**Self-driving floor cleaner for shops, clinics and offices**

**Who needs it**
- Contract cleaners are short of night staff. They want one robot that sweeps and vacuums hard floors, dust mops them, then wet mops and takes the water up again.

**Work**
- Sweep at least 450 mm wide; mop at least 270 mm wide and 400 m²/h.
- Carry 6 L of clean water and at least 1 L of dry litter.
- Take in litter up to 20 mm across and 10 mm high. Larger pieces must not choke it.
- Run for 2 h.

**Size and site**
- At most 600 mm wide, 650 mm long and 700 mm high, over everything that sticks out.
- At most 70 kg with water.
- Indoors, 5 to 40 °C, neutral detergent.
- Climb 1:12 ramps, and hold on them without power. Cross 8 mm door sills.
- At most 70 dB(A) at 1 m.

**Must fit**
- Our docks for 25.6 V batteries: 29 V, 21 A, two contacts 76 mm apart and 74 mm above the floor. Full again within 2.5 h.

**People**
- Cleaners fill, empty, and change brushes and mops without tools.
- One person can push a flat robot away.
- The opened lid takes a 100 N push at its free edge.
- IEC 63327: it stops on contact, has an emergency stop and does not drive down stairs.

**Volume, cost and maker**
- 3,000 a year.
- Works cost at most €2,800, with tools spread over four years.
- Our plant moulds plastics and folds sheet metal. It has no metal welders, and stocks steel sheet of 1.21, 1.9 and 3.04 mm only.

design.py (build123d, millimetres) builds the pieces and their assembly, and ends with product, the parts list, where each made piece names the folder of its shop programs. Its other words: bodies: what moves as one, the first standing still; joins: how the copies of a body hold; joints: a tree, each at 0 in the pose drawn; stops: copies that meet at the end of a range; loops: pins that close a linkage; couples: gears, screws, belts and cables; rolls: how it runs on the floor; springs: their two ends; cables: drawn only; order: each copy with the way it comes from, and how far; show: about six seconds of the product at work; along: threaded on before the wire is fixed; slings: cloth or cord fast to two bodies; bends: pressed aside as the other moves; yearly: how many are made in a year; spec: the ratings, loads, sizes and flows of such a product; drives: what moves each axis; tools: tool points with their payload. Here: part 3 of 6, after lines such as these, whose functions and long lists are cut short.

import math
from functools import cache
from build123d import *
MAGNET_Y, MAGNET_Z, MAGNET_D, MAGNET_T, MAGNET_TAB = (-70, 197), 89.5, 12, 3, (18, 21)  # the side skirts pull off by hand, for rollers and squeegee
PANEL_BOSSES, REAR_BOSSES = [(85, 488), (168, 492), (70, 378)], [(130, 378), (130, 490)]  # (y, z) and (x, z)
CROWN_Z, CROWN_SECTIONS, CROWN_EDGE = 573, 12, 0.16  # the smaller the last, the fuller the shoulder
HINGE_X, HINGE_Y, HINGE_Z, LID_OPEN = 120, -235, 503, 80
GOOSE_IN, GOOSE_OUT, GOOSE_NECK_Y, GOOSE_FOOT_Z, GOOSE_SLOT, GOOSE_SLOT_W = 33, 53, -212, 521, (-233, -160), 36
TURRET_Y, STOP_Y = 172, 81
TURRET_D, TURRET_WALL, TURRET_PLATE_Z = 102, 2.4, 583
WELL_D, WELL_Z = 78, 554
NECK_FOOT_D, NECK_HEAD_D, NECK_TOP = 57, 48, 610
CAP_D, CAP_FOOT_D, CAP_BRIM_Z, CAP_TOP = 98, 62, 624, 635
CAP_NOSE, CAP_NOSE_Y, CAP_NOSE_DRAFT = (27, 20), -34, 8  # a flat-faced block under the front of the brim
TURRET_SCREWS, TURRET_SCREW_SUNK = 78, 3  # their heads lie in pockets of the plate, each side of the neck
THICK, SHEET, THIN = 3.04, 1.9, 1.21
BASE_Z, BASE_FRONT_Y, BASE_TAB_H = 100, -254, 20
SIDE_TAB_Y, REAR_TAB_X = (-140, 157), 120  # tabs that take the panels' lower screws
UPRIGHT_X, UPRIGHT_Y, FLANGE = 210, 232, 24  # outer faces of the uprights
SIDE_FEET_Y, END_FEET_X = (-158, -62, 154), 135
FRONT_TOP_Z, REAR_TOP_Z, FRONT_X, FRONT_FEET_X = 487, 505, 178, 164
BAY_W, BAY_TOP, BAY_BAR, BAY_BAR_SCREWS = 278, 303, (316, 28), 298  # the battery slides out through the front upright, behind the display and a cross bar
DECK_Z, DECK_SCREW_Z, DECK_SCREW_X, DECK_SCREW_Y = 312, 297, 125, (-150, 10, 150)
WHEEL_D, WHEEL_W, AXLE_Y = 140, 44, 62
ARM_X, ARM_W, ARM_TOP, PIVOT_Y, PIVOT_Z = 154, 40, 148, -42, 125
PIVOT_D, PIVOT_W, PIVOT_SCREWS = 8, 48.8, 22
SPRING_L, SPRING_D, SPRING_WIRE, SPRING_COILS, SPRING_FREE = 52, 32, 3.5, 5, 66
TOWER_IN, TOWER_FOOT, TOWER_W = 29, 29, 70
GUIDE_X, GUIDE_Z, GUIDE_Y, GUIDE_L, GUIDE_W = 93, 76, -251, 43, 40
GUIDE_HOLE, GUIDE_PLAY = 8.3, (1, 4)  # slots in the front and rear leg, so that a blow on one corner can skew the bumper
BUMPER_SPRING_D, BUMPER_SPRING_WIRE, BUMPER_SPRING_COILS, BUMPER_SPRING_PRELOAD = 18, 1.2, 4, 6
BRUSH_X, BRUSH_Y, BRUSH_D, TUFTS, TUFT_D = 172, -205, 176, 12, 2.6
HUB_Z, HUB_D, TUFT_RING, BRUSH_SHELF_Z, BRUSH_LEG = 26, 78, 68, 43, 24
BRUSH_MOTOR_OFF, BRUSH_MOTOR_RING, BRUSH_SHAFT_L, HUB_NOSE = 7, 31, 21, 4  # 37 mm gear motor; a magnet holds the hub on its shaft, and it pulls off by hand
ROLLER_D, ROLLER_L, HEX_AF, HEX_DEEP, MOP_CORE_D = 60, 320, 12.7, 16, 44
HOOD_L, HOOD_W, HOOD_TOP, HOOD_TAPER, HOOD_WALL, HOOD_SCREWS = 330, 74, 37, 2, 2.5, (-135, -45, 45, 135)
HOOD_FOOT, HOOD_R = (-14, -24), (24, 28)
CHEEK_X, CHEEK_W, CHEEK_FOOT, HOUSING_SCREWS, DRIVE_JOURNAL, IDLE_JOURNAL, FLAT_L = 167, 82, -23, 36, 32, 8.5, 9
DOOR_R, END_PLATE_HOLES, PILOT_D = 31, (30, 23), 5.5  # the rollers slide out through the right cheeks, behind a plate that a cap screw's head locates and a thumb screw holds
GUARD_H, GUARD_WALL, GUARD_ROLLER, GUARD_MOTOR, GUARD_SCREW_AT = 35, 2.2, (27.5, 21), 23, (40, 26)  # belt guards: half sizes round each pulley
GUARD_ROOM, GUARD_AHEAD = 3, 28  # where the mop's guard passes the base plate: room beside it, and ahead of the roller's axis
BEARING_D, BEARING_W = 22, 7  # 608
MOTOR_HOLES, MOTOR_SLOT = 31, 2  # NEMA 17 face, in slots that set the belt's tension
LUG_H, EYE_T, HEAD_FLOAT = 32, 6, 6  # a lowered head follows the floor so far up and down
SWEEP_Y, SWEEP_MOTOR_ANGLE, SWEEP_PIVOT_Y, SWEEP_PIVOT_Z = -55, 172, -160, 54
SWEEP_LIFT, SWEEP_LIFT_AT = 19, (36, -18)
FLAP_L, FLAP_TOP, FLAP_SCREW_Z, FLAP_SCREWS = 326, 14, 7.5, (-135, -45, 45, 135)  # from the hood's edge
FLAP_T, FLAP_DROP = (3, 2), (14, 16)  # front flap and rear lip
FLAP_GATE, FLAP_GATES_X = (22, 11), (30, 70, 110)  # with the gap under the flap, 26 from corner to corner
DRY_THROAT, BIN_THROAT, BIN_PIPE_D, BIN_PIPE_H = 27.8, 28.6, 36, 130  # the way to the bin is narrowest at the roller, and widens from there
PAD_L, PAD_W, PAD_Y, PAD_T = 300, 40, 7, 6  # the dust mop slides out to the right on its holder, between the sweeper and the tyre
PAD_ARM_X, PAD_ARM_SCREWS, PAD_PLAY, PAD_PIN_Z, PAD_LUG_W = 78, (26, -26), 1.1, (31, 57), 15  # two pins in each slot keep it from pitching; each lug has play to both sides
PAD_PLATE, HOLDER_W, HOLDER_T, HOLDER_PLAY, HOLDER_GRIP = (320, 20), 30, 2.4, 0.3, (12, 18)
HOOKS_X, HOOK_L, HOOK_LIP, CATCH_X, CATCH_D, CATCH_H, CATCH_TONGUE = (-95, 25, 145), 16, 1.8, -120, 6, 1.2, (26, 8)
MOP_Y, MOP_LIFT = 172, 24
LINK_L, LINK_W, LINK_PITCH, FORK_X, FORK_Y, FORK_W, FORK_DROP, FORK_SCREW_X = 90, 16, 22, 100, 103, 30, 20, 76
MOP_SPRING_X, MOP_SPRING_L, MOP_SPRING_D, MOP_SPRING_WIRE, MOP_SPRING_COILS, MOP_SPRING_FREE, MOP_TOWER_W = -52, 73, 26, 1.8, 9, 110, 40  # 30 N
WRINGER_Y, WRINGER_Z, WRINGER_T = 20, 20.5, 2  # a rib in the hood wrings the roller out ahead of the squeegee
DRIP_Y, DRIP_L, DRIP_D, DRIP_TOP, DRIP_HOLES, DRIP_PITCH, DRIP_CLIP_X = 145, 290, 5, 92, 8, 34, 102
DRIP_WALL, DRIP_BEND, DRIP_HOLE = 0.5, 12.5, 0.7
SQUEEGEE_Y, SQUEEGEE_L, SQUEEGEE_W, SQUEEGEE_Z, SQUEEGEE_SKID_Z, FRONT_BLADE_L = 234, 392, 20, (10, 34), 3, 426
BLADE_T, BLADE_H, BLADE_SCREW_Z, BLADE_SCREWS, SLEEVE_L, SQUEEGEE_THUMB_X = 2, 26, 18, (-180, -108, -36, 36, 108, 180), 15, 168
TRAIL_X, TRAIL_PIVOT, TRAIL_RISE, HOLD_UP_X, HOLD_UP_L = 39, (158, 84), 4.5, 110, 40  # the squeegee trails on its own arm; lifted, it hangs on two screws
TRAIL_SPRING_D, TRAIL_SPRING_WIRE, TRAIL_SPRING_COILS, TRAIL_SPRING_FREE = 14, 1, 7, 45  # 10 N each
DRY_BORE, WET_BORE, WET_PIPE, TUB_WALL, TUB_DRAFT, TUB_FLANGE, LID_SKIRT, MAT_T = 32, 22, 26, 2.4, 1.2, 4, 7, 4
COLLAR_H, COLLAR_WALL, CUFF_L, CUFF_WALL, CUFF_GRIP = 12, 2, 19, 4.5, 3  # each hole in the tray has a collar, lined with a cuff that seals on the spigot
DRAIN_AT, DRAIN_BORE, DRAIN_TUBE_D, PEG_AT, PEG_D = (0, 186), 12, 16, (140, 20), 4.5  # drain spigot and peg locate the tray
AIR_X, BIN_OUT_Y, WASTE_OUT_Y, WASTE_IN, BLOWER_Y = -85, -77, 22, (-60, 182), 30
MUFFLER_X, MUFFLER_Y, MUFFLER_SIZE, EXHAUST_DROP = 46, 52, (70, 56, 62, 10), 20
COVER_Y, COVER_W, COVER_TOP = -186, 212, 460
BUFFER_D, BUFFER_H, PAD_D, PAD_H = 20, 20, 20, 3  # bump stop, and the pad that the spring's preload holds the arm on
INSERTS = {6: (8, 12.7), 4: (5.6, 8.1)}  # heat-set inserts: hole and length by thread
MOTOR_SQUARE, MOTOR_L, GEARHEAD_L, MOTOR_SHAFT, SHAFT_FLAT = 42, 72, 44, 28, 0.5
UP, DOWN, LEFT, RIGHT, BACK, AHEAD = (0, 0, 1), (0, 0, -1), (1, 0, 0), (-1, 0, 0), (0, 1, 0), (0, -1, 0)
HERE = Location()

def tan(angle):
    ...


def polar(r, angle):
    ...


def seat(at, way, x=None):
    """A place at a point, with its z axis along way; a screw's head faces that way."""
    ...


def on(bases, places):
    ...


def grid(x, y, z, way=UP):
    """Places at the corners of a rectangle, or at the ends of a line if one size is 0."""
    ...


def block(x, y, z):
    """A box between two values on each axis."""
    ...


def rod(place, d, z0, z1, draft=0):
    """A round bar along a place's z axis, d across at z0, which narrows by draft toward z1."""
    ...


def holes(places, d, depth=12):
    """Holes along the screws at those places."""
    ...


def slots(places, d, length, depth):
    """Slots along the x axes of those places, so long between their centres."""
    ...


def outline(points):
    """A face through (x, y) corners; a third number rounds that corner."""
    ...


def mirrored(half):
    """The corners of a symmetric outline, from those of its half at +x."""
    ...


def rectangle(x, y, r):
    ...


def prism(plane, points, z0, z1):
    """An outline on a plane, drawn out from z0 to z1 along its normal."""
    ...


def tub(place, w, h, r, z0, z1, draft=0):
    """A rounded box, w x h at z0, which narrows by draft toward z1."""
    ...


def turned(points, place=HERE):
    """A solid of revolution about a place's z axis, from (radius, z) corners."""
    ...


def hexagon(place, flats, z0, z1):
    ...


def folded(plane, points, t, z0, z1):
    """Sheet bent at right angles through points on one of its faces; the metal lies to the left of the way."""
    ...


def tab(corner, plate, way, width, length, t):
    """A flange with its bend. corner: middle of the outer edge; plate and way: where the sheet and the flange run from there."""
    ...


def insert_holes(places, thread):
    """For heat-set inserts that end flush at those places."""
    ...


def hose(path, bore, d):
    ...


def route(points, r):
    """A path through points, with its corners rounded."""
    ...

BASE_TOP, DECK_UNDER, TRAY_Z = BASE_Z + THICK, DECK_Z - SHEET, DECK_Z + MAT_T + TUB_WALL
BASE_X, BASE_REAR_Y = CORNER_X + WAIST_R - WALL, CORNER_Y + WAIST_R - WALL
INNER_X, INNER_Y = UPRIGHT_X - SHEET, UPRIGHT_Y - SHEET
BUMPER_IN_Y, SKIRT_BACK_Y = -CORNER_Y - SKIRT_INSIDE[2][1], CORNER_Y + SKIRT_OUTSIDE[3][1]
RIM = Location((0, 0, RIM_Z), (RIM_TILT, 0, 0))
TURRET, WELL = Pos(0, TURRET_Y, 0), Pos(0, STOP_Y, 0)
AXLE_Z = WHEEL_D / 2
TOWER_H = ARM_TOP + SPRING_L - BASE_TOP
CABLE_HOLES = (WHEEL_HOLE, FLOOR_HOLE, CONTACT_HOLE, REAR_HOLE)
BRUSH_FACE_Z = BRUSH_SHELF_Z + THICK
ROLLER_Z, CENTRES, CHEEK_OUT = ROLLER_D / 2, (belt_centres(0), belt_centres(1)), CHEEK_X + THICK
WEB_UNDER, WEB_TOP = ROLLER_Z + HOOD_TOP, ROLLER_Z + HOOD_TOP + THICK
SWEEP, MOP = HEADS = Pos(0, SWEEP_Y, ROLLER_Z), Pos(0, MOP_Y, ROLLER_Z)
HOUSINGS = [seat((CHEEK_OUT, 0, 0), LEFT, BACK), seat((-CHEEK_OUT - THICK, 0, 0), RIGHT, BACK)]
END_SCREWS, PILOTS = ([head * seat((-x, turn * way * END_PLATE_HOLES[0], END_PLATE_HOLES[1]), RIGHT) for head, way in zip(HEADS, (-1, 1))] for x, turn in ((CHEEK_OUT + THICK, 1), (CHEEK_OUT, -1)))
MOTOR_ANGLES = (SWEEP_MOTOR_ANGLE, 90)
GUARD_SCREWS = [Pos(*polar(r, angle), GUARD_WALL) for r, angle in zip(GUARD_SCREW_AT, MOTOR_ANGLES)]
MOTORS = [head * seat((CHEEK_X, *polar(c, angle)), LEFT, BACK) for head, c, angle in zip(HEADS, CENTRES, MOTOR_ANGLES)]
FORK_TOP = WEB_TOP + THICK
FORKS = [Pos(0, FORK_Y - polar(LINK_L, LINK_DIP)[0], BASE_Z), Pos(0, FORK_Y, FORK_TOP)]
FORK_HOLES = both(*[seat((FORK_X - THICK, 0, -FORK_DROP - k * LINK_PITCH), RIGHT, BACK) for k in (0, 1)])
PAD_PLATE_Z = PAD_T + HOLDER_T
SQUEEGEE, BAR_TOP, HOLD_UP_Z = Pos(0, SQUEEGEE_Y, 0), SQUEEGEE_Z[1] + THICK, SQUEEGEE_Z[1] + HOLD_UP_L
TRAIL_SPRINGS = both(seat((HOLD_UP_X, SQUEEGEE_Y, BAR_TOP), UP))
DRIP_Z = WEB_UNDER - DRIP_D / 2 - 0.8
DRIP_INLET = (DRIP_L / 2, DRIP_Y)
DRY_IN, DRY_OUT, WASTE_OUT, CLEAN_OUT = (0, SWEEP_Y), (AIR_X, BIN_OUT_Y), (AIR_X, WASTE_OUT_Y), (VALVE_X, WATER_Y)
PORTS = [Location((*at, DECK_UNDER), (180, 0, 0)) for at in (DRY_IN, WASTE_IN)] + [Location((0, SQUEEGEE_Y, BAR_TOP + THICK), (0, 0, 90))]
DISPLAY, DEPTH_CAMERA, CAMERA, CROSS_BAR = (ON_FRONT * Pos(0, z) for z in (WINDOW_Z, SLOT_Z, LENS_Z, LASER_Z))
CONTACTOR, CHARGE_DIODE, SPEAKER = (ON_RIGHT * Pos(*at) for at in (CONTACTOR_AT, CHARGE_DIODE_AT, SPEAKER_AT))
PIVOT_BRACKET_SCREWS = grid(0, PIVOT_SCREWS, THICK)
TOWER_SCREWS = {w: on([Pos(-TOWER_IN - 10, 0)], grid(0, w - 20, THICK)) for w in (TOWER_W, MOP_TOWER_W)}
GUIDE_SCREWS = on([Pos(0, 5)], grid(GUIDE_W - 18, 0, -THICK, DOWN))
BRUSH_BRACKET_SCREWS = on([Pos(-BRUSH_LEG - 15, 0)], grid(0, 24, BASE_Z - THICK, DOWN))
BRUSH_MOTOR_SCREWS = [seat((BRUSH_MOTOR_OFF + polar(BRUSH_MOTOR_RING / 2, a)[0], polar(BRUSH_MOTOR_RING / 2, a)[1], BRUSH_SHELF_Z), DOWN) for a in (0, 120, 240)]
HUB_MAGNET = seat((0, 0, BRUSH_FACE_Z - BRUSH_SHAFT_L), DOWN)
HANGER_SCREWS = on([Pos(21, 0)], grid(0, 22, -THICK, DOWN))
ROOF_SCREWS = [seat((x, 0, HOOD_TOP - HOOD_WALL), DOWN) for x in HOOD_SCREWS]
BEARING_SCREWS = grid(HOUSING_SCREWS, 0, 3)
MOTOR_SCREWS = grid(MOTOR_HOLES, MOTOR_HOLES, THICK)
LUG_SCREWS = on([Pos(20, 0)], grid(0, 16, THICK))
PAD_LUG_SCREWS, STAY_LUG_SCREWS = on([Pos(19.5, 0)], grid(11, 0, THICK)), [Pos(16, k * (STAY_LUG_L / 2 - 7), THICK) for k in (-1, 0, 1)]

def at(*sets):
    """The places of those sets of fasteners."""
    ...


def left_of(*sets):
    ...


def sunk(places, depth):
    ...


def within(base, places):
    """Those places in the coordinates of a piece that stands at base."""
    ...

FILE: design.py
def make_turret_base():
    r, t, top = TURRET_D / 2, TURRET_WALL, CROWN_Z + TURRET_WALL
    with BuildPart() as base:
        add(tub(Pos(0, (TURRET_Y + STOP_Y) / 2), TURRET_D + 2, TURRET_Y - STOP_Y + TURRET_D + 2, r + 0.5, CROWN_Z, top, 25))
        add(turned([(0, top), (r - 1.5, top), (r - 2.5, TURRET_PLATE_Z, 1.5), (0, TURRET_PLATE_Z)], TURRET))
        add(rod(WELL, WELL_D + 2 * t - 1, CROWN_Z, WELL_Z - t, 12))
        add(rod(WELL, WELL_D, top, WELL_Z, 12), mode=Mode.SUBTRACT)
        add(rod(TURRET, TURRET_D - 8, CROWN_Z, TURRET_PLATE_Z - t, 6), mode=Mode.SUBTRACT)
        add([rod(TURRET, NECK_FOOT_D - 8, CROWN_Z, TURRET_PLATE_Z), rod(WELL, 16.2, WELL_Z - t, WELL_Z)], mode=Mode.SUBTRACT)  # lidar, and the hole of a 16 mm button
        add([rod(screw, 9, TURRET_SCREW_SUNK - 1, CROWN_Z - screw.position.Z, 3) for screw in at("turret")])
        add([hexagon(screw, 5.7, 0, TURRET_SCREW_SUNK) for screw in at("turret")] + holes(at("turret"), 3.4), mode=Mode.SUBTRACT)
    return base.part


def make_turret_neck():
    foot, head, h, t = NECK_FOOT_D / 2, NECK_HEAD_D / 2, NECK_TOP - TURRET_PLATE_Z, 2
    with BuildPart() as neck:
        with BuildSketch(Plane.XZ):
            add(outline([(foot - t, 0), (foot, 0), (head, h), (0, h), (0, h - t), (head - t + 0.3, h - t)]))
        revolve(axis=Axis.Z)
    return neck.part


def make_cap_dish():
    foot, brim, h, t = CAP_FOOT_D / 2, CAP_D / 2, CAP_BRIM_Z - NECK_TOP, 2
    nose, (w, l) = Pos(0, CAP_NOSE_Y), CAP_NOSE
    with BuildPart() as dish:
        with BuildSketch(Plane.XZ):
            add(outline([(0, 0), (foot, 0, 3), (brim, h - 1), (brim, h), (0, h)]))
        revolve(axis=Axis.Z)
        add(tub(nose, w, l, 3, 0, h - 0.5, -CAP_NOSE_DRAFT))
        add(turned([(0, t), (foot - 0.7, t, 1), (brim - 2.6, h), (0, h)]), mode=Mode.SUBTRACT)
        add(tub(nose, w - 3.4, l - 3.4, 1.5, t, h, -CAP_NOSE_DRAFT), mode=Mode.SUBTRACT)
    return dish.part


def make_cap_dome():
    brim, flat, h, t = CAP_D / 2, 3, CAP_TOP - CAP_BRIM_Z, 2
    with BuildPart() as dome:
        with BuildSketch(Plane.XZ):
            with BuildLine():
                EllipticalCenterArc((flat, 0), brim - flat, h, start_angle=0, arc_size=90)
                EllipticalCenterArc((flat, 0), brim - flat - 2.6, h - t, start_angle=0, arc_size=90)
                Line((brim - 2.6, 0), (brim, 0))
                Polyline((flat, h - t), (0, h - t), (0, h), (flat, h))
            make_face()
        revolve(axis=Axis.Z)
    return dome.part


# Frame


def water_ways():
    """Openings in the base plate for hoses, actuators, mop spring and motor, the squeegee's arm, brush motors, exhaust, drain and cables."""
    (x, y), inner, outer, front, rear = SWEEP_LIFT_AT, TRAIL_X - 8, TRAIL_X + 8, MOP_Y - 27, SQUEEGEE_Y - 2
    guard = CHEEK_OUT + GUARD_H + GUARD_ROOM
    windows = [rectangle((-26, 36), (FORK_Y - 20, FORK_Y + 24), 6), rectangle((x - 9, x + 30), (y - 26, y + 17), 5), rectangle((-outer, -inner), (front, rear), 5)]
    windows += [[(inner, front, 5), (guard, front, 5), (guard, MOP_Y + 33, 5), (outer, MOP_Y + 33, 8), (outer, rear, 5), (inner, rear, 5)]]
    windows += [rectangle((DRIP_INLET[0], guard), (MOP_Y - GUARD_AHEAD, MOP_Y), GUARD_ROOM)]  # the guard swings forward as the head sinks
    windows += [rectangle((MUFFLER_X - 24, MUFFLER_X + 24), (y - 2.5, y + 2.5), 2) for y in range(MUFFLER_Y - 12, MUFFLER_Y + 19, 10)]
    rounds = [(0, SWEEP_Y - 3, 52), (0, SQUEEGEE_Y + 1, 40), (DRIP_INLET[0], DRIP_Y + 2, 18), (MOP_SPRING_X, FORK_Y + 1.5, 36), (*DRAIN_AT, DRAIN_TUBE_D + 1)]
    pairs = [(BRUSH_X + BRUSH_MOTOR_OFF, BRUSH_Y, 40), (HOLD_UP_X, SQUEEGEE_Y + 4, 14), *[(*hole, 20) for hole in CABLE_HOLES]]
    rounds += [(side * x, y, d) for side in (1, -1) for x, y, d in pairs]
    return [prism(Plane.XY, points, BASE_Z - 1, BASE_TOP + 1) for points in windows] + [rod(Pos(x, y), d, BASE_Z - 1, BASE_TOP + 1) for x, y, d in rounds]


def make_base_plate():
    x, rear, notch = BASE_X - 2 * THICK, BASE_REAR_Y - 2 * THICK, ARM_X + ARM_W / 2 - 10
    half = [(x, BASE_FRONT_Y, 78), (x, AXLE_Y - 74, 4), (notch, AXLE_Y - 74, 8), (notch, AXLE_Y + 74, 8), (x, AXLE_Y + 74, 3), (x, rear, 50)]
    with BuildPart() as plate:
        add(prism(Plane.XY, mirrored(half), BASE_Z, BASE_TOP))
        add([tab((side * BASE_X, y, BASE_Z), (-side, 0, 0), UP, 32, BASE_TAB_H, THICK) for side in (1, -1) for y in SIDE_TAB_Y])
        add([tab((side * REAR_TAB_X, BASE_REAR_Y, BASE_Z), AHEAD, UP, 40, BASE_TAB_H, THICK) for side in (1, -1)])
        add([tab((side * BASE_X, y, BASE_TOP), (-side, 0, 0), DOWN, *MAGNET_TAB, THICK) for side in (1, -1) for y in MAGNET_Y])
        add(water_ways(), mode=Mode.SUBTRACT)
        add(holes(at("castor"), 6), mode=Mode.SUBTRACT)  # tapped, like all that follow
        add(holes(at("pivot brackets", "towers", "mop tower", "guides", "hangers", "upper fork", "battery", "side feet", "front feet", "rear feet"), 5), mode=Mode.SUBTRACT)
        add(holes(at("brush brackets", "valve", "pump", "muffler", "battery studs", "side skirts", "rear skirt", "panel feet", "rear shell feet"), 4, 8), mode=Mode.SUBTRACT)
        add(holes(at("drop sensors"), 3) + holes(at("bumper switches"), 2), mode=Mode.SUBTRACT)
    return plate.part


def side_upright(equipment):
    """The left upright, with the holes for what hangs on it."""
    foot, arch = BASE_TOP + 2 * SHEET, ARM_TOP + 20
    top = [(RIM * Pos(0, y, -2 * SHEET)).position for y in (192, -185)]
    corners = [(top[1].Y, foot, 3), (AXLE_Y - 78, foot), (AXLE_Y - 50, arch, 30), (AXLE_Y + 52, arch, 30), (AXLE_Y + 78, foot), (top[0].Y, foot, 3), *[(p.Y, p.Z) for p in top]]
    windows = [rectangle((10, 150), (PANEL_BOSSES[2][1] + 14, 465), 14), rectangle((5, 165), (195, 275), 14)]
    with BuildPart() as upright:
        add(prism(Plane.YZ, corners, INNER_X, UPRIGHT_X))
        add([tab((INNER_X, y, BASE_TOP), UP, LEFT, 26, FLANGE - 3, SHEET) for y in SIDE_FEET_Y])
        add(RIM * tab((UPRIGHT_X, 5, 0), DOWN, RIGHT, 340, FLANGE - 2, SHEET))
        add([prism(Plane.YZ, points, INNER_X - 1, UPRIGHT_X + 1) for points in windows], mode=Mode.SUBTRACT)
        add(holes(left_of("side feet"), 5.5) + holes(left_of("deck sides"), 4.5) + holes(left_of("panels"), 4.6), mode=Mode.SUBTRACT)
        add(holes(left_of("rim"), 4) + equipment, mode=Mode.SUBTRACT)  # tapped
    return upright.part


def make_left_upright():
    windows = [rectangle((-160, -30), (128, 172), 14), rectangle((-150, -15), (345, 470), 14)]
    return side_upright(holes(at("driver"), 4) + [prism(Plane.YZ, points, INNER_X - 1, UPRIGHT_X + 1) for points in windows])


def make_right_upright():
    equipment = holes(at("contactor", "fuse", "charge units"), 4) + holes(at("speaker"), 3) + holes([SPEAKER], 44)
    return mirror(side_upright([mirror(hole, Plane.YZ) for hole in equipment]), Plane.YZ)

def make_front_upright():
    """A portal round the battery's bay."""
    foot, top, shoulder = BASE_TOP + 2 * SHEET, FRONT_TOP_Z - 2 * SHEET, HINGE_Z - GOOSE_OUT - 6
    half = [(BAY_W / 2, BAY_TOP, 6), (BAY_W / 2, foot, 3), (FRONT_X, foot), (FRONT_X, shoulder - 16, 6), (140, shoulder, 6), (HINGE_X - 6, shoulder, 6), (HINGE_X - 6, top)]
    with BuildPart() as upright:
        add(prism(Plane.XZ, mirrored(half), INNER_Y, UPRIGHT_Y))
        add([tab((side * FRONT_FEET_X, -INNER_Y, BASE_TOP), UP, AHEAD, 26, FLANGE - 1, SHEET) for side in (1, -1)])
        add(tab((0, -UPRIGHT_Y, FRONT_TOP_Z), DOWN, BACK, 2 * HINGE_X - 16, FLANGE, SHEET))
        add([prism(Plane.XZ, rectangle(x, (392, 425), 8), INNER_Y - 1, UPRIGHT_Y + 1) for x in ((112, 158), (-158, -112))], mode=Mode.SUBTRACT)
        add(holes(at("front feet"), 5.5) + holes(at("deck front"), 4.5) + holes(at("cameras"), 3.4), mode=Mode.SUBTRACT)
        add(holes(at("boards"), 4.2, 16), mode=Mode.SUBTRACT)  # for clinch standoffs
        add(holes(at("hinge bracket", "front shell", "display", "cross bar", "stay lugs"), 4), mode=Mode.SUBTRACT)  # tapped
    return upright.part


def make_cross_bar():
    """It ties the front upright's legs, and carries the area laser."""
    with BuildPart() as bar:
        with BuildSketch():
            RectangleRounded(*BAY_BAR, 4)
        extrude(amount=SHEET)
        add(holes(grid(BAY_BAR_SCREWS, 0, SHEET), 4.5) + holes(within(CROSS_BAR, at("laser")), 3.4), mode=Mode.SUBTRACT)
    return bar.part


def make_rear_upright():
    foot = BASE_TOP + 2 * SHEET
    half = [(END_FEET_X - 30, DECK_SCREW_Z - 14, 30), (END_FEET_X - 30, foot, 3), (END_FEET_X + 30, foot, 3), (END_FEET_X + 30, REAR_TOP_Z, 12)]
    with BuildPart() as upright:
        add(prism(Plane.XZ, mirrored(half), -UPRIGHT_Y, -INNER_Y))
        add([tab((side * END_FEET_X, INNER_Y, BASE_TOP), UP, BACK, 40, FLANGE, SHEET) for side in (1, -1)])
        add(prism(Plane.XZ, rectangle((-65, 65), (335, 475), 14), -UPRIGHT_Y - 1, 1 - INNER_Y), mode=Mode.SUBTRACT)
        add(holes(at("rear feet"), 5.5) + holes(at("deck rear"), 4.5) + holes(at("rear shell"), 4.6), mode=Mode.SUBTRACT)
        add(holes(at("standby"), 4), mode=Mode.SUBTRACT)  # tapped
    return upright.part


def spigots():
    return [(*DRY_IN, DRY_BORE), (*DRY_OUT, DRY_BORE), (*WASTE_OUT, DRY_BORE), (*WASTE_IN, WET_PIPE)]


def cuff_d(pipe):
    """The outside of the cuff for a spigot, which is 2 larger than its pipe."""
    return pipe + 2 - CUFF_GRIP + 2 * CUFF_WALL


def deck_ways():
    """Where air, coupling, drain and peg pass: x, y, the hole in the deck, and that in the mat, through which each cuff stands on the deck."""
    locating = [(*at, d + 0.8, d + 0.8) for at, d in ((DRAIN_AT, DRAIN_BORE), (PEG_AT, PEG_D - 0.5))]
    return [(x, y, d + 1, cuff_d(d)) for x, y, d in spigots()] + [(*CLEAN_OUT, 22, 25), *locating]


def make_deck():
    x, y = INNER_X - 2 * SHEET, INNER_Y - 2 * SHEET
    half = [(FRONT_X, -y), (FRONT_X, -180, 6), (x, -180), (x, 180), (165, 180, 6), (165, y)]  # the open corners are the cable risers
    with BuildPart() as deck:
        add(prism(Plane.XY, mirrored(half), DECK_UNDER, DECK_Z))
        add([tab((side * INNER_X, 0, DECK_Z), (-side, 0, 0), DOWN, 350, FLANGE, SHEET) for side in (1, -1)])
        add(tab((0, INNER_Y, DECK_Z), AHEAD, DOWN, 320, FLANGE, SHEET))
        add([tab((side * (FRONT_X + BAY_W / 2) / 2, -INNER_Y, DECK_Z), BACK, DOWN, FRONT_X - BAY_W / 2 - 6, FLANGE, SHEET) for side in (1, -1)])
        add(holes(at("deck grommets"), 20), mode=Mode.SUBTRACT)
        add([rod(Pos(x, y), d, DECK_UNDER - 1, DECK_Z + 1) for x, y, d, _ in deck_ways()], mode=Mode.SUBTRACT)
        add(holes(at("deck sides", "deck front", "deck rear", "ports", "plenum", "actuator lug", "computer", "cover"), 4), mode=Mode.SUBTRACT)  # tapped
    return deck.part


def make_cover():
    with BuildPart() as cover:
        add(folded(Plane.YZ, [(-INNER_Y + 3, COVER_TOP - THIN), (COVER_Y - THIN, COVER_TOP - THIN), (COVER_Y - THIN, DECK_Z), (COVER_Y + 22, DECK_Z)], THIN, -COVER_W / 2, COVER_W / 2))
        add([prism(Plane.XZ, rectangle((x - 2.5, x + 2.5), (DECK_Z + 30, COVER_TOP - 50), 2), -COVER_Y - 3, -COVER_Y + 3) for x in range(-84, 85, 14)], mode=Mode.SUBTRACT)  # vents
        add(holes(at("cover"), 4.5), mode=Mode.SUBTRACT)
    return cover.part


# Wheel suspension, bumper guides and side brushes


def make_left_arm():
    x, top, low, axle = ARM_W / 2, ARM_TOP - PIVOT_Z, BASE_TOP + PAD_H - PIVOT_Z, (AXLE_Y - PIVOT_Y, AXLE_Z - PIVOT_Z)
    cheek = [(-16, top + 1), (-16, low + 6, 8), (38, low + 6, 15), (axle[0] - 22, axle[1] - 22, 14), (axle[0] + 28, axle[1] - 22, 22), (axle[0] + 28, top + 1)]
    with BuildPart() as arm:
        add(folded(Plane.XZ, [(x, axle[1] - 30), (x, top), (-x, top), (-x, low)], THICK, -axle[0] - 40, 30))
        add(prism(Plane.YZ, cheek, -x - 1, x + 1), mode=Mode.INTERSECT)
        add(rod(Plane.YZ.location, PIVOT_D + 2, -x, x), mode=Mode.SUBTRACT)  # seats of the bushes
        with BuildSketch(Plane.YZ):  # M14 shaft of the hub motor, 12 across its flats
            with Locations(axle):
                Circle(7.15)
                Rectangle(12.2, 16, mode=Mode.INTERSECT)
        extrude(amount=x, mode=Mode.SUBTRACT)
        add(rod(Pos(0, axle[0]), 6, top - THICK, top), mode=Mode.SUBTRACT)  # tapped for the buffer
    return arm.part


def make_right_arm():
    return mirror(make_left_arm(), Plane.YZ)


def make_pivot_bracket():
    x, z = PIVOT_W / 2, PIVOT_Z - BASE_TOP
    with BuildPart() as bracket:
        add(folded(Plane.XZ, [(-x, z + 12), (-x, 0), (x, 0), (x, z + 12)], THICK, -20, 20))
        add(prism(Plane.YZ, [(-20, -1), (20, -1), (20, z + 12, 12), (-20, z + 12, 12)], -x, x), mode=Mode.INTERSECT)
        add([rod(seat((0, 0, z), LEFT), PIVOT_D + 0.2, -x, x), *holes(PIVOT_BRACKET_SCREWS, 5.5)], mode=Mode.SUBTRACT)
    return bracket.part


def pivot_pin_profile():
    r, groove = PIVOT_D / 2 - 0.025, -PIVOT_W - 0.5
    return [(0, 2.5), (5.5, 2.5), (6, 2), (6, 0), (r, 0), (r, groove), (3, groove), (3, groove - 0.8), (r, groove - 0.8), (r, groove - 2.8), (r - 0.6, groove - 3.4), (0, groove - 3.4)]


def make_pivot_pin():
    with BuildPart() as pin:
        with BuildSketch(Plane.XZ):
            Polygon(*pivot_pin_profile(), align=None)  # the groove takes a DIN 6799 clip 6
        revolve(axis=Axis.Z)
    return pin.part


def tower(height, w):
    foot = -TOWER_IN - TOWER_FOOT
    with BuildPart() as part:
        add(folded(Plane.XZ, [(foot, 0), (-TOWER_IN + THICK, 0), (-TOWER_IN + THICK, height), (19, height)], THICK, -w / 2, w / 2))
        add(prism(Plane.XY, [(foot, -w / 2, 5), (19, -w / 2, min(20, w / 2 - 2)), (19, w / 2, min(20, w / 2 - 2)), (foot, w / 2, 5)], -1, height + 5), mode=Mode.INTERSECT)
        add([*holes(TOWER_SCREWS[w], 5.5), rod(HERE, 6, height, height + THICK)], mode=Mode.SUBTRACT)  # the last is tapped for the buffer
    return part.part


def make_spring_tower():
    return tower(TOWER_H, TOWER_W)


def make_mop_tower():
    return tower(FORK_TOP + MOP_SPRING_L - BASE_TOP, MOP_TOWER_W)


def ring(bore, d, length):
    with BuildPart() as part:
        with BuildSketch():
            Circle(d / 2)
            Circle(bore / 2, mode=Mode.SUBTRACT)
        extrude(amount=length)
    return part.part


def make_wheel_spring():
    return ring(SPRING_D - 2 * SPRING_WIRE, SPRING_D, SPRING_L)


def make_bumper_spring():
    return ring(BUMPER_SPRING_D - 2 * BUMPER_SPRING_WIRE, BUMPER_SPRING_D, GUIDE_Y - BUMPER_IN_Y)


def make_mop_spring():
    return ring(MOP_SPRING_D - 2 * MOP_SPRING_WIRE, MOP_SPRING_D, MOP_SPRING_L)


def make_squeegee_spring():
    return ring(TRAIL_SPRING_D - 2 * TRAIL_SPRING_WIRE, TRAIL_SPRING_D, WEB_UNDER - BAR_TOP)


def make_bumper_guide():
    y, z = GUIDE_L / 2, GUIDE_Z - BASE_Z
    with BuildPart() as guide:
        add(folded(Plane.YZ, [(y, z - 11), (y, 0), (-y, 0), (-y, z - 11)], THICK, -GUIDE_W / 2, GUIDE_W / 2))
        add(prism(Plane.XZ, [(-GUIDE_W / 2, 1), (-GUIDE_W / 2, z - 11, 10), (GUIDE_W / 2, z - 11, 10), (GUIDE_W / 2, 1)], -y, y), mode=Mode.INTERSECT)
        for way, play in zip((AHEAD, BACK), GUIDE_PLAY):
            add(slots([seat((0, way[1] * y, z), way, LEFT)], GUIDE_HOLE, play, THICK), mode=Mode.SUBTRACT)
        add(holes(GUIDE_SCREWS, 5.5), mode=Mode.SUBTRACT)
    return guide.part


def make_brush_bracket():
    foot, tip = -BRUSH_LEG - 26, BRUSH_MOTOR_OFF + 21
    with BuildPart() as bracket:
        add(folded(Plane.XZ, [(foot, BASE_Z - THICK), (-BRUSH_LEG - THICK, BASE_Z - THICK), (-BRUSH_LEG - THICK, BRUSH_SHELF_Z), (tip, BRUSH_SHELF_Z)], THICK, -20, 20))
        add(prism(Plane.XY, [(foot, -20, 4), (tip, -20, 18), (tip, 20, 18), (foot, 20, 4)], 0, BASE_Z + 1), mode=Mode.INTERSECT)
        add([rod(HERE, 12.3, 0, BASE_Z), *holes(BRUSH_MOTOR_SCREWS, 3.4), *holes(BRUSH_BRACKET_SCREWS, 4.5)], mode=Mode.SUBTRACT)
    return bracket.part


def tuft_places():
    return [Rot(0, 0, 360 * k / TUFTS) for k in range(TUFTS)]


def make_brush_hub():
    r, t, top = HUB_D / 2, 2.5, HUB_Z + 10.5
    sockets = on(tuft_places(), [Pos(TUFT_RING / 2, 0)])
    with BuildPart() as hub:
        add(turned([(0, HUB_Z - HUB_NOSE), (MAGNET_D / 2 + 2, HUB_Z - HUB_NOSE), (MAGNET_D / 2 + 2.4, HUB_Z), (r, HUB_Z), (r, HUB_Z + t), (5.8, HUB_Z + t), (5.6, top), (0, top)]))
        add([rod(socket, 6.6, HUB_Z + t, HUB_Z + 10, 1) for socket in sockets])
        add([rod(socket, TUFT_D + 0.1, HUB_Z, HUB_Z + 8) for socket in sockets], mode=Mode.SUBTRACT)
        with BuildSketch(Plane.XY.offset(top)):  # slides onto a 6 mm D shaft, 5.5 over the flat
            Circle(3.06)
            with Locations((-4.56, 0)):
                Rectangle(4, 8, mode=Mode.SUBTRACT)
        extrude(amount=BRUSH_FACE_Z - BRUSH_SHAFT_L - top, mode=Mode.SUBTRACT)
        add([rod(HERE, 6.9, top, top - 4, 5), rod(HUB_MAGNET, MAGNET_D + 0.1, 0, HUB_NOSE, -0.6)], mode=Mode.SUBTRACT)  # lead-in, and the magnet's pocket
    return hub.part


def make_tuft():
    root, tip = TUFT_RING / 2, BRUSH_D / 2
    with BuildPart() as tuft:
        with BuildLine(Plane.XZ) as path:
            Line((root, HUB_Z + 8), (root, HUB_Z))
            EllipticalCenterArc((tip, HUB_Z), tip - root, HUB_Z - TUFT_D / 2, start_angle=180, arc_size=90)
        with BuildSketch(Plane((root, 0, HUB_Z + 8))):
            Circle(TUFT_D / 2)
        sweep(path=path.wire())
    return tuft.part


# Roller heads


def hood_body(k, inset, lower=0):
    """The hood over a roller, or the room inside it."""
    y, top, foot = HOOD_W / 2 - inset, HOOD_TOP - inset, HOOD_FOOT[k] - lower
    arch = prism(Plane.YZ, mirrored([(y, foot), (y - HOOD_TAPER, top, HOOD_R[k] - inset)]), -HOOD_L / 2, HOOD_L / 2)
    return arch & prism(Plane.XZ, mirrored([(HOOD_L / 2 - inset, foot), (HOOD_L / 2 - inset - 1.5, top + 1)]), -y, y)


def roller_door():
    """The arch at the right end, through which the roller slides out."""
    return prism(Plane.YZ, mirrored([(DOOR_R + 0.8, -DOOR_R), (DOOR_R, DOOR_R, DOOR_R - 1)]), -CHEEK_OUT - 1, -ROLLER_L / 2)


def hood_cuts(k):
    """The room inside, the drive stub's way, the roller's door and the screws' holes."""
    stub = prism(Plane.YZ, mirrored([(10.5, HOOD_FOOT[k] - 1), (9, 9, 8)]), 0, HOOD_L)
    return [hood_body(k, HOOD_WALL, 0.5), stub, roller_door(), *holes(ROOF_SCREWS, 4.5)]


def dry_throat():
    return rod(HERE, DRY_THROAT, HOOD_TOP - 14, HOOD_TOP + 26, -0.5)


def sweeper_hood_body():
    with BuildPart() as hood:
        add([hood_body(0, 0), rod(HERE, DRY_BORE + 2, HOOD_TOP - 12, HOOD_TOP + 26, 0.5)])
        add([dry_throat(), *hood_cuts(0)], mode=Mode.SUBTRACT)
    return hood.part


def make_sweeper_hood():
    with BuildPart() as hood:
        add(sweeper_hood_body())
        add(holes(within(SWEEP, at("flaps")), 3.4, 8), mode=Mode.SUBTRACT)
    return hood.part


def make_mop_hood():
    with BuildPart() as hood:
        add(hood_body(1, 0))
        add(hood_cuts(1), mode=Mode.SUBTRACT)
        add(tub(Pos(0, WRINGER_Y), ROLLER_L - 4, WRINGER_T, 0.5, WRINGER_Z, HOOD_TOP, -0.6) & hood_body(1, HOOD_WALL / 2))
        add([rod(Pos(x, DRIP_Y - MOP_Y), 6, 15, HOOD_TOP) for x in drip_holes()], mode=Mode.SUBTRACT)  # the water drips through these onto the roller
    return hood.part


def flap(k, cuts=()):
    """A rubber strip on the sweeper's hood, drawn from the hood's edge."""
    with BuildPart() as part:
        add(prism(Plane.XY, rectangle((-FLAP_L / 2, FLAP_L / 2), (-FLAP_DROP[k], FLAP_TOP), 1), 0, FLAP_T[k]))
        add([*[rod(Pos(x, FLAP_SCREW_Z), 3.4, 0, FLAP_T[k]) for x in FLAP_SCREWS], *cuts], mode=Mode.SUBTRACT)
    return part.part


def make_front_flap():
    """Its gates let in only what can pass the hose; larger litter is pushed ahead of it."""
    w, h = FLAP_GATE
    return flap(0, [block((side * x - w / 2, side * x + w / 2), (-FLAP_DROP[0] - 1, h - FLAP_DROP[0]), (0, FLAP_T[0])) for side in (1, -1) for x in FLAP_GATES_X])


def make_rear_lip():
    return flap(1)


def strip(length, width, screws):
    with BuildPart() as part:
        with BuildSketch():
            RectangleRounded(length, width, 3)
            with Locations(*[(x, 0) for x in screws]):
                Circle(1.7, mode=Mode.SUBTRACT)
        extrude(amount=THIN)
    return part.part


def make_flap_strip():
    return strip(FLAP_L - 6, 12, FLAP_SCREWS)


def carrier(k, web, cheek):
    """A web over the hood with two cheeks bent down: the left one takes the drive's bearing and guard, the right one the end plate."""
    top = HOOD_TOP + THICK
    with BuildPart() as part:
        add(prism(Plane.XY, mirrored(web), HOOD_TOP, top))
        add([tab((side * CHEEK_OUT, 0, top), (-side, 0, 0), DOWN, HOOD_W, 20, THICK) for side in (1, -1)])
        add([prism(Plane.YZ, cheek, side * CHEEK_X, side * CHEEK_OUT) for side in (1, -1)])
        add([*holes(HOUSINGS[:1], 19, 4), roller_door()], mode=Mode.SUBTRACT)
        add(holes(within(HEADS[k], PILOTS[k:k + 1]), 3, 4), mode=Mode.SUBTRACT)  # tapped
        add(holes(ROOF_SCREWS, 4) + holes(on(HOUSINGS[:1], [*BEARING_SCREWS, GUARD_SCREWS[k]]) + within(HEADS[k], END_SCREWS[k:k + 1]), 4, 8), mode=Mode.SUBTRACT)  # tapped
    return part.part


def make_end_plate():
    y, z = END_PLATE_HOLES
    with BuildPart() as plate:
        add(prism(Plane.XY, mirrored([(y + 8, CHEEK_FOOT, 14), (y + 8, z + 9, 8)]), 0, THICK))
        add([rod(HERE, 19, 0, THICK), rod(Pos(y, z), 4.5, 0, THICK), rod(Pos(-y, z), PILOT_D + 0.2, 0, THICK)], mode=Mode.SUBTRACT)
        add(holes(grid(HOUSING_SCREWS, 0, THICK), 4), mode=Mode.SUBTRACT)  # tapped
    return plate.part


def guard_body(k, inset):
    """A cup round both pulleys of a head, or the room inside it."""
    def section(z):
        less = inset + z * tan(1)
        (x, y), m, (a, b), small, large = polar(CENTRES[k], MOTOR_ANGLES[k]), GUARD_MOTOR - less, (size - less for size in GUARD_ROLLER), 7 - less, 13 - less
        lying = [(a, -b, large), (a, b, large), (x + m, y + m, large), (x - m, y + m, small), (x - m, y - m, small), (-a, -b, large)]
        standing = mirrored([(a, -b, large), (a, b, large), (m, y + m, small)])
        return Pos(0, 0, z) * outline((lying, standing)[k]).outer_wire()
    return Solid.make_loft([section(0), section(GUARD_H - inset)], ruled=True)


def belt_guard(k):
    """Its screw stands in a well inside the belt's loop."""
    screw, depth = GUARD_SCREWS[k], GUARD_H - GUARD_WALL
    with BuildPart() as guard:
        add(guard_body(k, 0))
        add(guard_body(k, GUARD_WALL), mode=Mode.SUBTRACT)
        add(rod(screw, 12.4, -GUARD_WALL, depth - 1, -1))
        add([rod(screw, 8.4, 0, depth, -1), *holes([screw], 4.5)], mode=Mode.SUBTRACT)
    return guard.part


def make_sweeper_guard():
    return belt_guard(0)


def make_mop_guard():
    return belt_guard(1)


def motor_slots(k):
    """For the pilot and the screws of a head's motor, along the belt."""
    motor, along = within(HEADS[k], MOTORS[k:k + 1]), [Rot(0, 0, MOTOR_ANGLES[k])]
    return slots(on(sunk(motor, -THICK), along), 22.4, MOTOR_SLOT, 4) + slots(on(on(motor, MOTOR_SCREWS), along), 3.4, MOTOR_SLOT, 4)


def make_sweeper_carrier():
    x, y, top, pivot = CHEEK_OUT - 2 * THICK, CHEEK_W / 2, HOOD_TOP - THICK, (SWEEP_PIVOT_Y - SWEEP_Y, SWEEP_PIVOT_Z - ROLLER_Z)
    cheek = [(y, top, 3), (pivot[0] - 10, top, 9), (pivot[0] - 10, pivot[1] - 9, 6), (pivot[0] + 8, -13, 6), (-y, CHEEK_FOOT, 10), (y, CHEEK_FOOT, 6)]  # its lower edge is a ramp
    with BuildPart() as part:
        add(carrier(0, [(x, -HOOD_W / 2), (x, HOOD_W / 2)], cheek))
        add([rod(HERE, 42, HOOD_TOP - 1, HOOD_TOP + 5), *motor_slots(0)], mode=Mode.SUBTRACT)
        add(holes(within(SWEEP, at("sweeper pins")), 8), mode=Mode.SUBTRACT)  # seats of the bushes
        add(holes(within(SWEEP, at("sweeper lug")), 5.5), mode=Mode.SUBTRACT)  # room for a screw's tip
        add(holes(within(SWEEP, at("pad arm")), 5), mode=Mode.SUBTRACT)  # tapped
    return part.part


def make_mop_carrier():
    x, y, top = CHEEK_OUT - 2 * THICK, HOOD_W / 2, HOOD_TOP - THICK
    tongue, shelf, tail = FORK_Y - FORK_W / 2 - MOP_Y, DRIP_Y - 17 - MOP_Y, SQUEEGEE_Y + 10 - MOP_Y
    web = [(FORK_X - 10, tongue, 5), (FORK_X - 10, shelf, 3), (x - 7, shelf, 4), (x - 7, -y, 3), (x, -y), (x, y)]
    web += [(HOLD_UP_X + 16, y, 4), (HOLD_UP_X + 12, tail, 6), (HOLD_UP_X - 12, tail, 6), (HOLD_UP_X - 16, y, 4)]
    with BuildPart() as part:
        add(carrier(1, web, mirrored([(CHEEK_W / 2, CHEEK_FOOT, 6), (CHEEK_W / 2, top, 3)])))
        add(slots(on(within(MOP, at("hold-ups")), [Rot(0, 0, 90)]), 6, 3, 10) + holes(within(MOP, [Pos(DRIP_INLET[0] - 2, DRIP_Y, WEB_TOP)]), 14), mode=Mode.SUBTRACT)
        add(holes(within(MOP, at("lift lug")), 5.5) + holes(within(MOP, at("fork buffer")), 7), mode=Mode.SUBTRACT)  # room for the screws' tips
        add(holes(within(MOP, at("lower fork")), 5) + holes(within(MOP, at("motor bracket", "trail bracket", "drip clips")), 4), mode=Mode.SUBTRACT)  # tapped
    return part.part


def make_motor_bracket():
    top = CENTRES[1] + 22
    with BuildPart() as bracket:
        add(folded(Plane.XZ, [(CHEEK_X - 29, HOOD_TOP + THICK), (CHEEK_OUT, HOOD_TOP + THICK), (CHEEK_OUT, top)], THICK, -23, 23))
        add(prism(Plane.YZ, [(-23, 0), (23, 0), (23, top, 6), (-23, top, 6)], 0, 200), mode=Mode.INTERSECT)
        add(motor_slots(1) + holes(within(MOP, at("motor bracket")), 4.5), mode=Mode.SUBTRACT)
    return bracket.part


def make_bearing_housing(stock=0):
    with BuildPart() as housing:
        add(tub(HERE, HOUSING_SCREWS + 12, 29, 11, 0, 3, 2))
        add(rod(HERE, BEARING_D + 5.5, 3, BEARING_W + 2.5, 2))
        add(rod(HERE, BEARING_D - 2 * stock, 0, BEARING_W, 1 if stock else 0), mode=Mode.SUBTRACT)  # seat of a 608 bearing, H7
        add([rod(HERE, BEARING_D - 4, BEARING_W, BEARING_W + 2.5), *holes(BEARING_SCREWS, 4.5)], mode=Mode.SUBTRACT)
    return housing.part


def stub_profile(way):
    """From the roller's socket outward, toward the belt (1) or away from it: hexagon, shoulder, m5 seat of a 608 bearing, free end."""
    shoulder = abs(HOUSINGS[way < 0].position.X) - ROLLER_L / 2 + HEX_DEEP
    neck, ring_end, end, tight, free = shoulder - 6, shoulder + BEARING_W, shoulder + (DRIVE_JOURNAL if way > 0 else IDLE_JOURNAL), 4.005, 3.99
    return [(0, 0), (6, 0), (8, 2), (8, neck), (5.5, neck), (5.5, shoulder), (tight, shoulder), (tight, ring_end), (free, ring_end + 0.3), (free, end - 0.6), (free - 0.6, end), (0, end)]


def stub(way):
    with BuildPart() as shaft:
        with BuildSketch(Plane.XZ):
            Polygon(*stub_profile(way), align=None)
        revolve(axis=Axis.Z)
        add(hexagon(HERE, HEX_AF, -1, 100), mode=Mode.INTERSECT)
    return shaft.part


def make_drive_stub():
    end = stub_profile(1)[-1][1]
    with BuildPart() as shaft:
        add(stub(1))
        add(block((4 - SHAFT_FLAT, 5), (-4, 4), (end - FLAT_L, end)), mode=Mode.SUBTRACT)  # for the pulley's set screw
    return shaft.part


def make_idle_stub():
    return stub(-1)


def make_sweeper_hanger():
    z = SWEEP_PIVOT_Z - BASE_Z
    with BuildPart() as hanger:
        add(folded(Plane.XZ, [(30, 0), (0, 0), (0, z - 9)], THICK, -20, 20))
        add(prism(Plane.YZ, mirrored([(20, 1), (20, -18), (9, z + 12), (9, z - 9, 8)]), -1, 40), mode=Mode.INTERSECT)
        add([rod(seat((0, 0, z), LEFT), 6.2, -1, 5), *holes(HANGER_SCREWS, 5.5)], mode=Mode.SUBTRACT)
    return hanger.part


def make_link_fork():
    """Two legs with the pins of the four links."""
    low = -FORK_DROP - LINK_PITCH - 9
    with BuildPart() as fork:
        add(folded(Plane.XZ, [(FORK_X, low), (FORK_X, 0), (-FORK_X, 0), (-FORK_X, low)], THICK, -FORK_W / 2, FORK_W / 2))
        add(prism(Plane.YZ, mirrored([(FORK_W / 2, 1), (FORK_W / 2, low, 12)]), -FORK_X, FORK_X), mode=Mode.INTERSECT)
        add(holes(FORK_HOLES, 6.2, 5) + holes(within(FORKS[1], at("lower fork")), 5.5), mode=Mode.SUBTRACT)
        add(holes(within(FORKS[1], at("lift lug")), 4) + holes(within(FORKS[1], at("fork buffer")), 6), mode=Mode.SUBTRACT)  # tapped
    return fork.part


def make_link():
    with BuildPart() as link:
        with BuildSketch():
            with Locations((LINK_L / 2, 0)):
                SlotCenterToCenter(LINK_L, LINK_W)
            with Locations((0, 0), (LINK_L, 0)):
                Circle(4, mode=Mode.SUBTRACT)  # seats of the bushes
        extrude(amount=THICK)
    return link.part


def lug(slot):
    """An angle that holds the pin of an eye; a slot lets a head float on its pin."""
    with BuildPart() as part:
        add(folded(Plane.XZ, [(0, LUG_H + 9), (0, 0), (28, 0)], THICK, -15, 15))
        add(prism(Plane.YZ, mirrored([(15, -1), (15, 16), (8, LUG_H + 9, 6)]), -1, 40), mode=Mode.INTERSECT)
        with BuildSketch(Plane.YZ):
            with Locations((0, LUG_H - slot / 2)):
                SlotCenterToCenter(slot, 6.2, rotation=90) if slot else Circle(3.1)
        extrude(amount=THICK, mode=Mode.SUBTRACT)
        add(holes(LUG_SCREWS, 4.5), mode=Mode.SUBTRACT)
    return part.part


def make_lift_lug():
    return lug(2 * HEAD_FLOAT)


def make_eye_lug():
    return lug(0)


def make_dust_mop_arm():
    """It lies on the sweeper's web, takes the lift lug, and reaches down behind the hood to the dust mop's pins."""
    x, front, rear, (low, high) = PAD_ARM_X, SWEEP_Y + HOOD_W / 2 + 2, SWEEP_LIFT_AT[1] + 20, PAD_PIN_Z
    leg = [(front, FORK_TOP + 1), (front, high - 6, 10), (PAD_Y - 8, low - 9, 8), (PAD_Y + 9, low - 9, 8), (PAD_Y + 9, high + 9, 6), (rear, high + 9), (rear, FORK_TOP + 1)]
    with BuildPart() as arm:
        add(folded(Plane.XZ, [(x, low - 10), (x, FORK_TOP), (-x, FORK_TOP), (-x, low - 10)], THICK, -PAD_Y - 10, -front))
        add(prism(Plane.YZ, leg, -x, x), mode=Mode.INTERSECT)
        add(prism(Plane.XY, mirrored([(x - 2 * THICK, front), (x - 2 * THICK, PAD_ARM_SCREWS[1] - 8, 4)]), WEB_TOP, FORK_TOP))
        add(holes(at("pad pins"), 8) + holes(at("pad arm"), 5.5), mode=Mode.SUBTRACT)  # the first are seats of the bushes
        add(holes(at("sweeper lug"), 4), mode=Mode.SUBTRACT)  # tapped
    return arm.part


def make_pad_lug():
    """Its slot runs on two pins, one above the other."""
    low, high = (z - PAD_PLATE_Z - THICK for z in PAD_PIN_Z)
    y, top, tip = PAD_LUG_W / 2, high + HEAD_FLOAT + PAD_LUG_W / 2, 32
    with BuildPart() as part:
        add(folded(Plane.XZ, [(0, top), (0, 0), (tip, 0)], THICK, -y, y))
        add(prism(Plane.YZ, mirrored([(y, -1), (y, top, y - 1)]), -1, tip + 1), mode=Mode.INTERSECT)
        with BuildSketch(Plane.YZ):
            with Locations((0, (low + high) / 2)):
                SlotCenterToCenter(high - low + 2 * HEAD_FLOAT, 6.2, rotation=90)
        extrude(amount=THICK, mode=Mode.SUBTRACT)
        add(holes(PAD_LUG_SCREWS, 4.5), mode=Mode.SUBTRACT)
    return part.part


def make_dust_mop_plate():
    """The rail of the pad holder; its pointed ends lead into the holder's hooks."""
    x, y = (size / 2 for size in PAD_PLATE)
    with BuildPart() as plate:
        add(prism(Plane((0, PAD_Y, PAD_PLATE_Z)), mirrored([(x - 10, -y), (x, 6 - y, 2), (x, y - 6, 2), (x - 10, y)]), 0, THICK))
        add(rod(Pos(CATCH_X, PAD_Y), CATCH_D + 0.2, PAD_PLATE_Z, PAD_PLATE_Z + THICK), mode=Mode.SUBTRACT)
        add(holes(at("dust mop"), 4), mode=Mode.SUBTRACT)  # tapped
    return plate.part


def hook_places():
    """Where the holder's hooks stand, along both edges of its rail; their y axes point outward."""
    return [Location((x, PAD_Y, PAD_PLATE_Z), (0, 0, turn)) * Pos(0, PAD_PLATE[1] / 2 + HOLDER_PLAY) for x in HOOKS_X for turn in (0, 180)]


def hook_windows():
    """The room under each hook's lip, which is open through the holder's sole."""
    return [tub(place * Pos(0, -1.4), HOOK_L + 1, 2.8, 0.3, THICK + HOLDER_PLAY, -HOLDER_T, -1) for place in hook_places()]

def make_pad_holder():
    """It slides onto its rail until the grip meets the rail's end, and a pip on a tongue clicks into the rail's hole."""
    x, (length, width), (grip_w, grip_top) = PAD_PLATE[0] / 2 + HOLDER_PLAY, CATCH_TONGUE, HOLDER_GRIP
    pip = Pos(CATCH_X, PAD_Y, PAD_PLATE_Z)
    tongue = lambda grow: pip * block((width / 2 - length, width / 2 + grow), (-width / 2 - grow, width / 2 + grow), (-HOLDER_T, 0))
    with BuildPart() as holder:
        add(tub(Pos(0, PAD_Y), 2 * (x + HOLDER_T + 1), HOLDER_W, 6, PAD_T, PAD_PLATE_Z, 1))
        add([tub(place, HOOK_L, 4.2, 0.4, 0, THICK + HOLDER_PLAY + HOOK_LIP, 1) for place in hook_places()])
        add(tub(Pos(-x - HOLDER_T / 2, PAD_Y), HOLDER_T, grip_w, 0.8, PAD_PLATE_Z, grip_top, 1))
        add([*hook_windows(), tongue(1.5) - tongue(0)], mode=Mode.SUBTRACT)
        add(pip * block((width + 2, PAD_PLATE[0]), (-3, 3), (-0.5, 0)), mode=Mode.SUBTRACT)  # it clears the tips of the lugs' screws
        add(rod(pip, CATCH_D, 0, CATCH_H, 45))
    return holder.part


def make_dust_mop():
    with BuildPart() as pad:
        add(prism(Plane.XY, rectangle((-PAD_L / 2, PAD_L / 2), (PAD_Y - PAD_W / 2, PAD_Y + PAD_W / 2), 10), 0, PAD_T))
        fillet(pad.edges().group_by(Axis.Z)[0], 2)
    return pad.part


def drip_holes():
    return [(k - (DRIP_HOLES - 1) / 2) * DRIP_PITCH for k in range(DRIP_HOLES)]


def make_drip_bar():
    path = route([(-DRIP_L / 2, DRIP_Y, DRIP_Z), (*DRIP_INLET, DRIP_Z), (*DRIP_INLET, DRIP_TOP)], DRIP_BEND)
    with BuildPart() as bar:
        add(hose(path, DRIP_D - 2 * DRIP_WALL, DRIP_D))
        add([rod(Pos(x, DRIP_Y, DRIP_Z), DRIP_HOLE, 0, -DRIP_D) for x in drip_holes()], mode=Mode.SUBTRACT)
    return bar.part


def make_squeegee_bracket():
    x, (y, z) = TRAIL_X + 1 + THICK, TRAIL_PIVOT
    with BuildPart() as bracket:
        add(folded(Plane.XZ, [(-x, z + 8), (-x, WEB_TOP), (x, WEB_TOP), (x, z + 8)], THICK, -y - 11, 11 - y))
        add(prism(Plane.YZ, [(y - 11, WEB_UNDER), (y + 11, WEB_UNDER), (y + 11, z + 8, 8), (y - 11, z + 8, 8)], -x, x), mode=Mode.INTERSECT)
        add(holes(at("trail pins"), 8) + holes(at("trail bracket"), 4.5), mode=Mode.SUBTRACT)  # the first are seats of the bushes
    return bracket.part


def make_squeegee_arm():
    """A channel under the hose's port, whose legs reach forward over the mop to their pins."""
    x, (y, z), front, rear = TRAIL_X, TRAIL_PIVOT, SQUEEGEE_Y - 20, SQUEEGEE_Y + 20
    leg = [(front, BAR_TOP - 1), (rear, BAR_TOP - 1), (rear, BAR_TOP + 11, 4), (front - 7, z + 8, 20), (y - 8, z + 8, 7), (y - 8, z - 8, 7), (front, z - 8, 4)]
    with BuildPart() as arm:
        add(folded(Plane.XZ, [(-x, z + 9), (-x, BAR_TOP), (x, BAR_TOP), (x, z + 9)], THICK, -rear, 9 - y))
        add(prism(Plane.YZ, leg, -x, x), mode=Mode.INTERSECT)
        add(holes(at("trail pins"), 6.2, 5) + holes(at("squeegee port"), 4.5) + holes(PORTS[2:], WET_BORE - 2), mode=Mode.SUBTRACT)
    return arm.part


def make_squeegee_bar():
    y = SQUEEGEE_W / 2
    half = [(TRAIL_X, -y - 8, 6), (TRAIL_X + 14, -y, 10), (SQUEEGEE_THUMB_X + 10, -y, 6), (SQUEEGEE_THUMB_X + 10, y, 6), (TRAIL_X + 14, y, 10), (TRAIL_X, y + 8, 6)]
    with BuildPart() as bar:
        add(prism(Plane.XY, mirrored(half), SQUEEGEE_Z[1], BAR_TOP))
        add(slots([Pos(0, 0, BAR_TOP)], SQUEEGEE_W - 6, 6, THICK) + holes(within(SQUEEGEE, at("squeegee")), 4.5), mode=Mode.SUBTRACT)
        add(holes(within(SQUEEGEE, at("squeegee port")), 4) + holes(within(SQUEEGEE, TRAIL_SPRINGS), 5), mode=Mode.SUBTRACT)  # tapped
    return bar.part


def squeegee_body():
    """A channel that two thumb screws hold under the bar; its end walls run on down as skids, which shut the slot between the blades."""
    (foot, top), t, inserts = SQUEEGEE_Z, TUB_WALL, within(SQUEEGEE, at("squeegee inserts"))
    with BuildPart() as body:
        add(tub(HERE, SQUEEGEE_L, SQUEEGEE_W, 2, foot, top, 0.5))
        add([tub(HERE, SQUEEGEE_L - 2 * t, SQUEEGEE_W - 2 * t, 1.6, foot, top - t, 0.5), tub(HERE, 62, SQUEEGEE_W - 6, 6, top - t, top)], mode=Mode.SUBTRACT)
        add([tub(Pos(side * (SQUEEGEE_L - t) / 2, 0), t, SQUEEGEE_W - 4.2, 0.6, foot, SQUEEGEE_SKID_Z, 1) for side in (1, -1)])
        add([rod(place, 10.4, -1, -INSERTS[4][1] - t, 1) for place in inserts])
        add(insert_holes(inserts, 4), mode=Mode.SUBTRACT)
    return body.part


def make_squeegee():
    with BuildPart() as squeegee:
        add(squeegee_body())
        add(holes(within(SQUEEGEE, at("blades")), 3.4, 35), mode=Mode.SUBTRACT)
    return squeegee.part


def blade(length, notches):
    with BuildPart() as part:
        with BuildSketch():
            with Locations((0, BLADE_H / 2)):
                RectangleRounded(length, BLADE_H, 1)
            with Locations(*[(x, BLADE_SCREW_Z) for x in BLADE_SCREWS]):
                Circle(1.7, mode=Mode.SUBTRACT)
            if notches:  # they let the water in
                with GridLocations(44, 0, notches, 1):
                    RectangleRounded(5, 8, 1, mode=Mode.SUBTRACT)
        extrude(amount=BLADE_T)
    return part.part


def make_front_blade():
    return blade(FRONT_BLADE_L, 9)


def make_rear_blade():
    return blade(SQUEEGEE_L, 0)


def make_blade_strip():
    return strip(SQUEEGEE_L - 12, 15, BLADE_SCREWS)
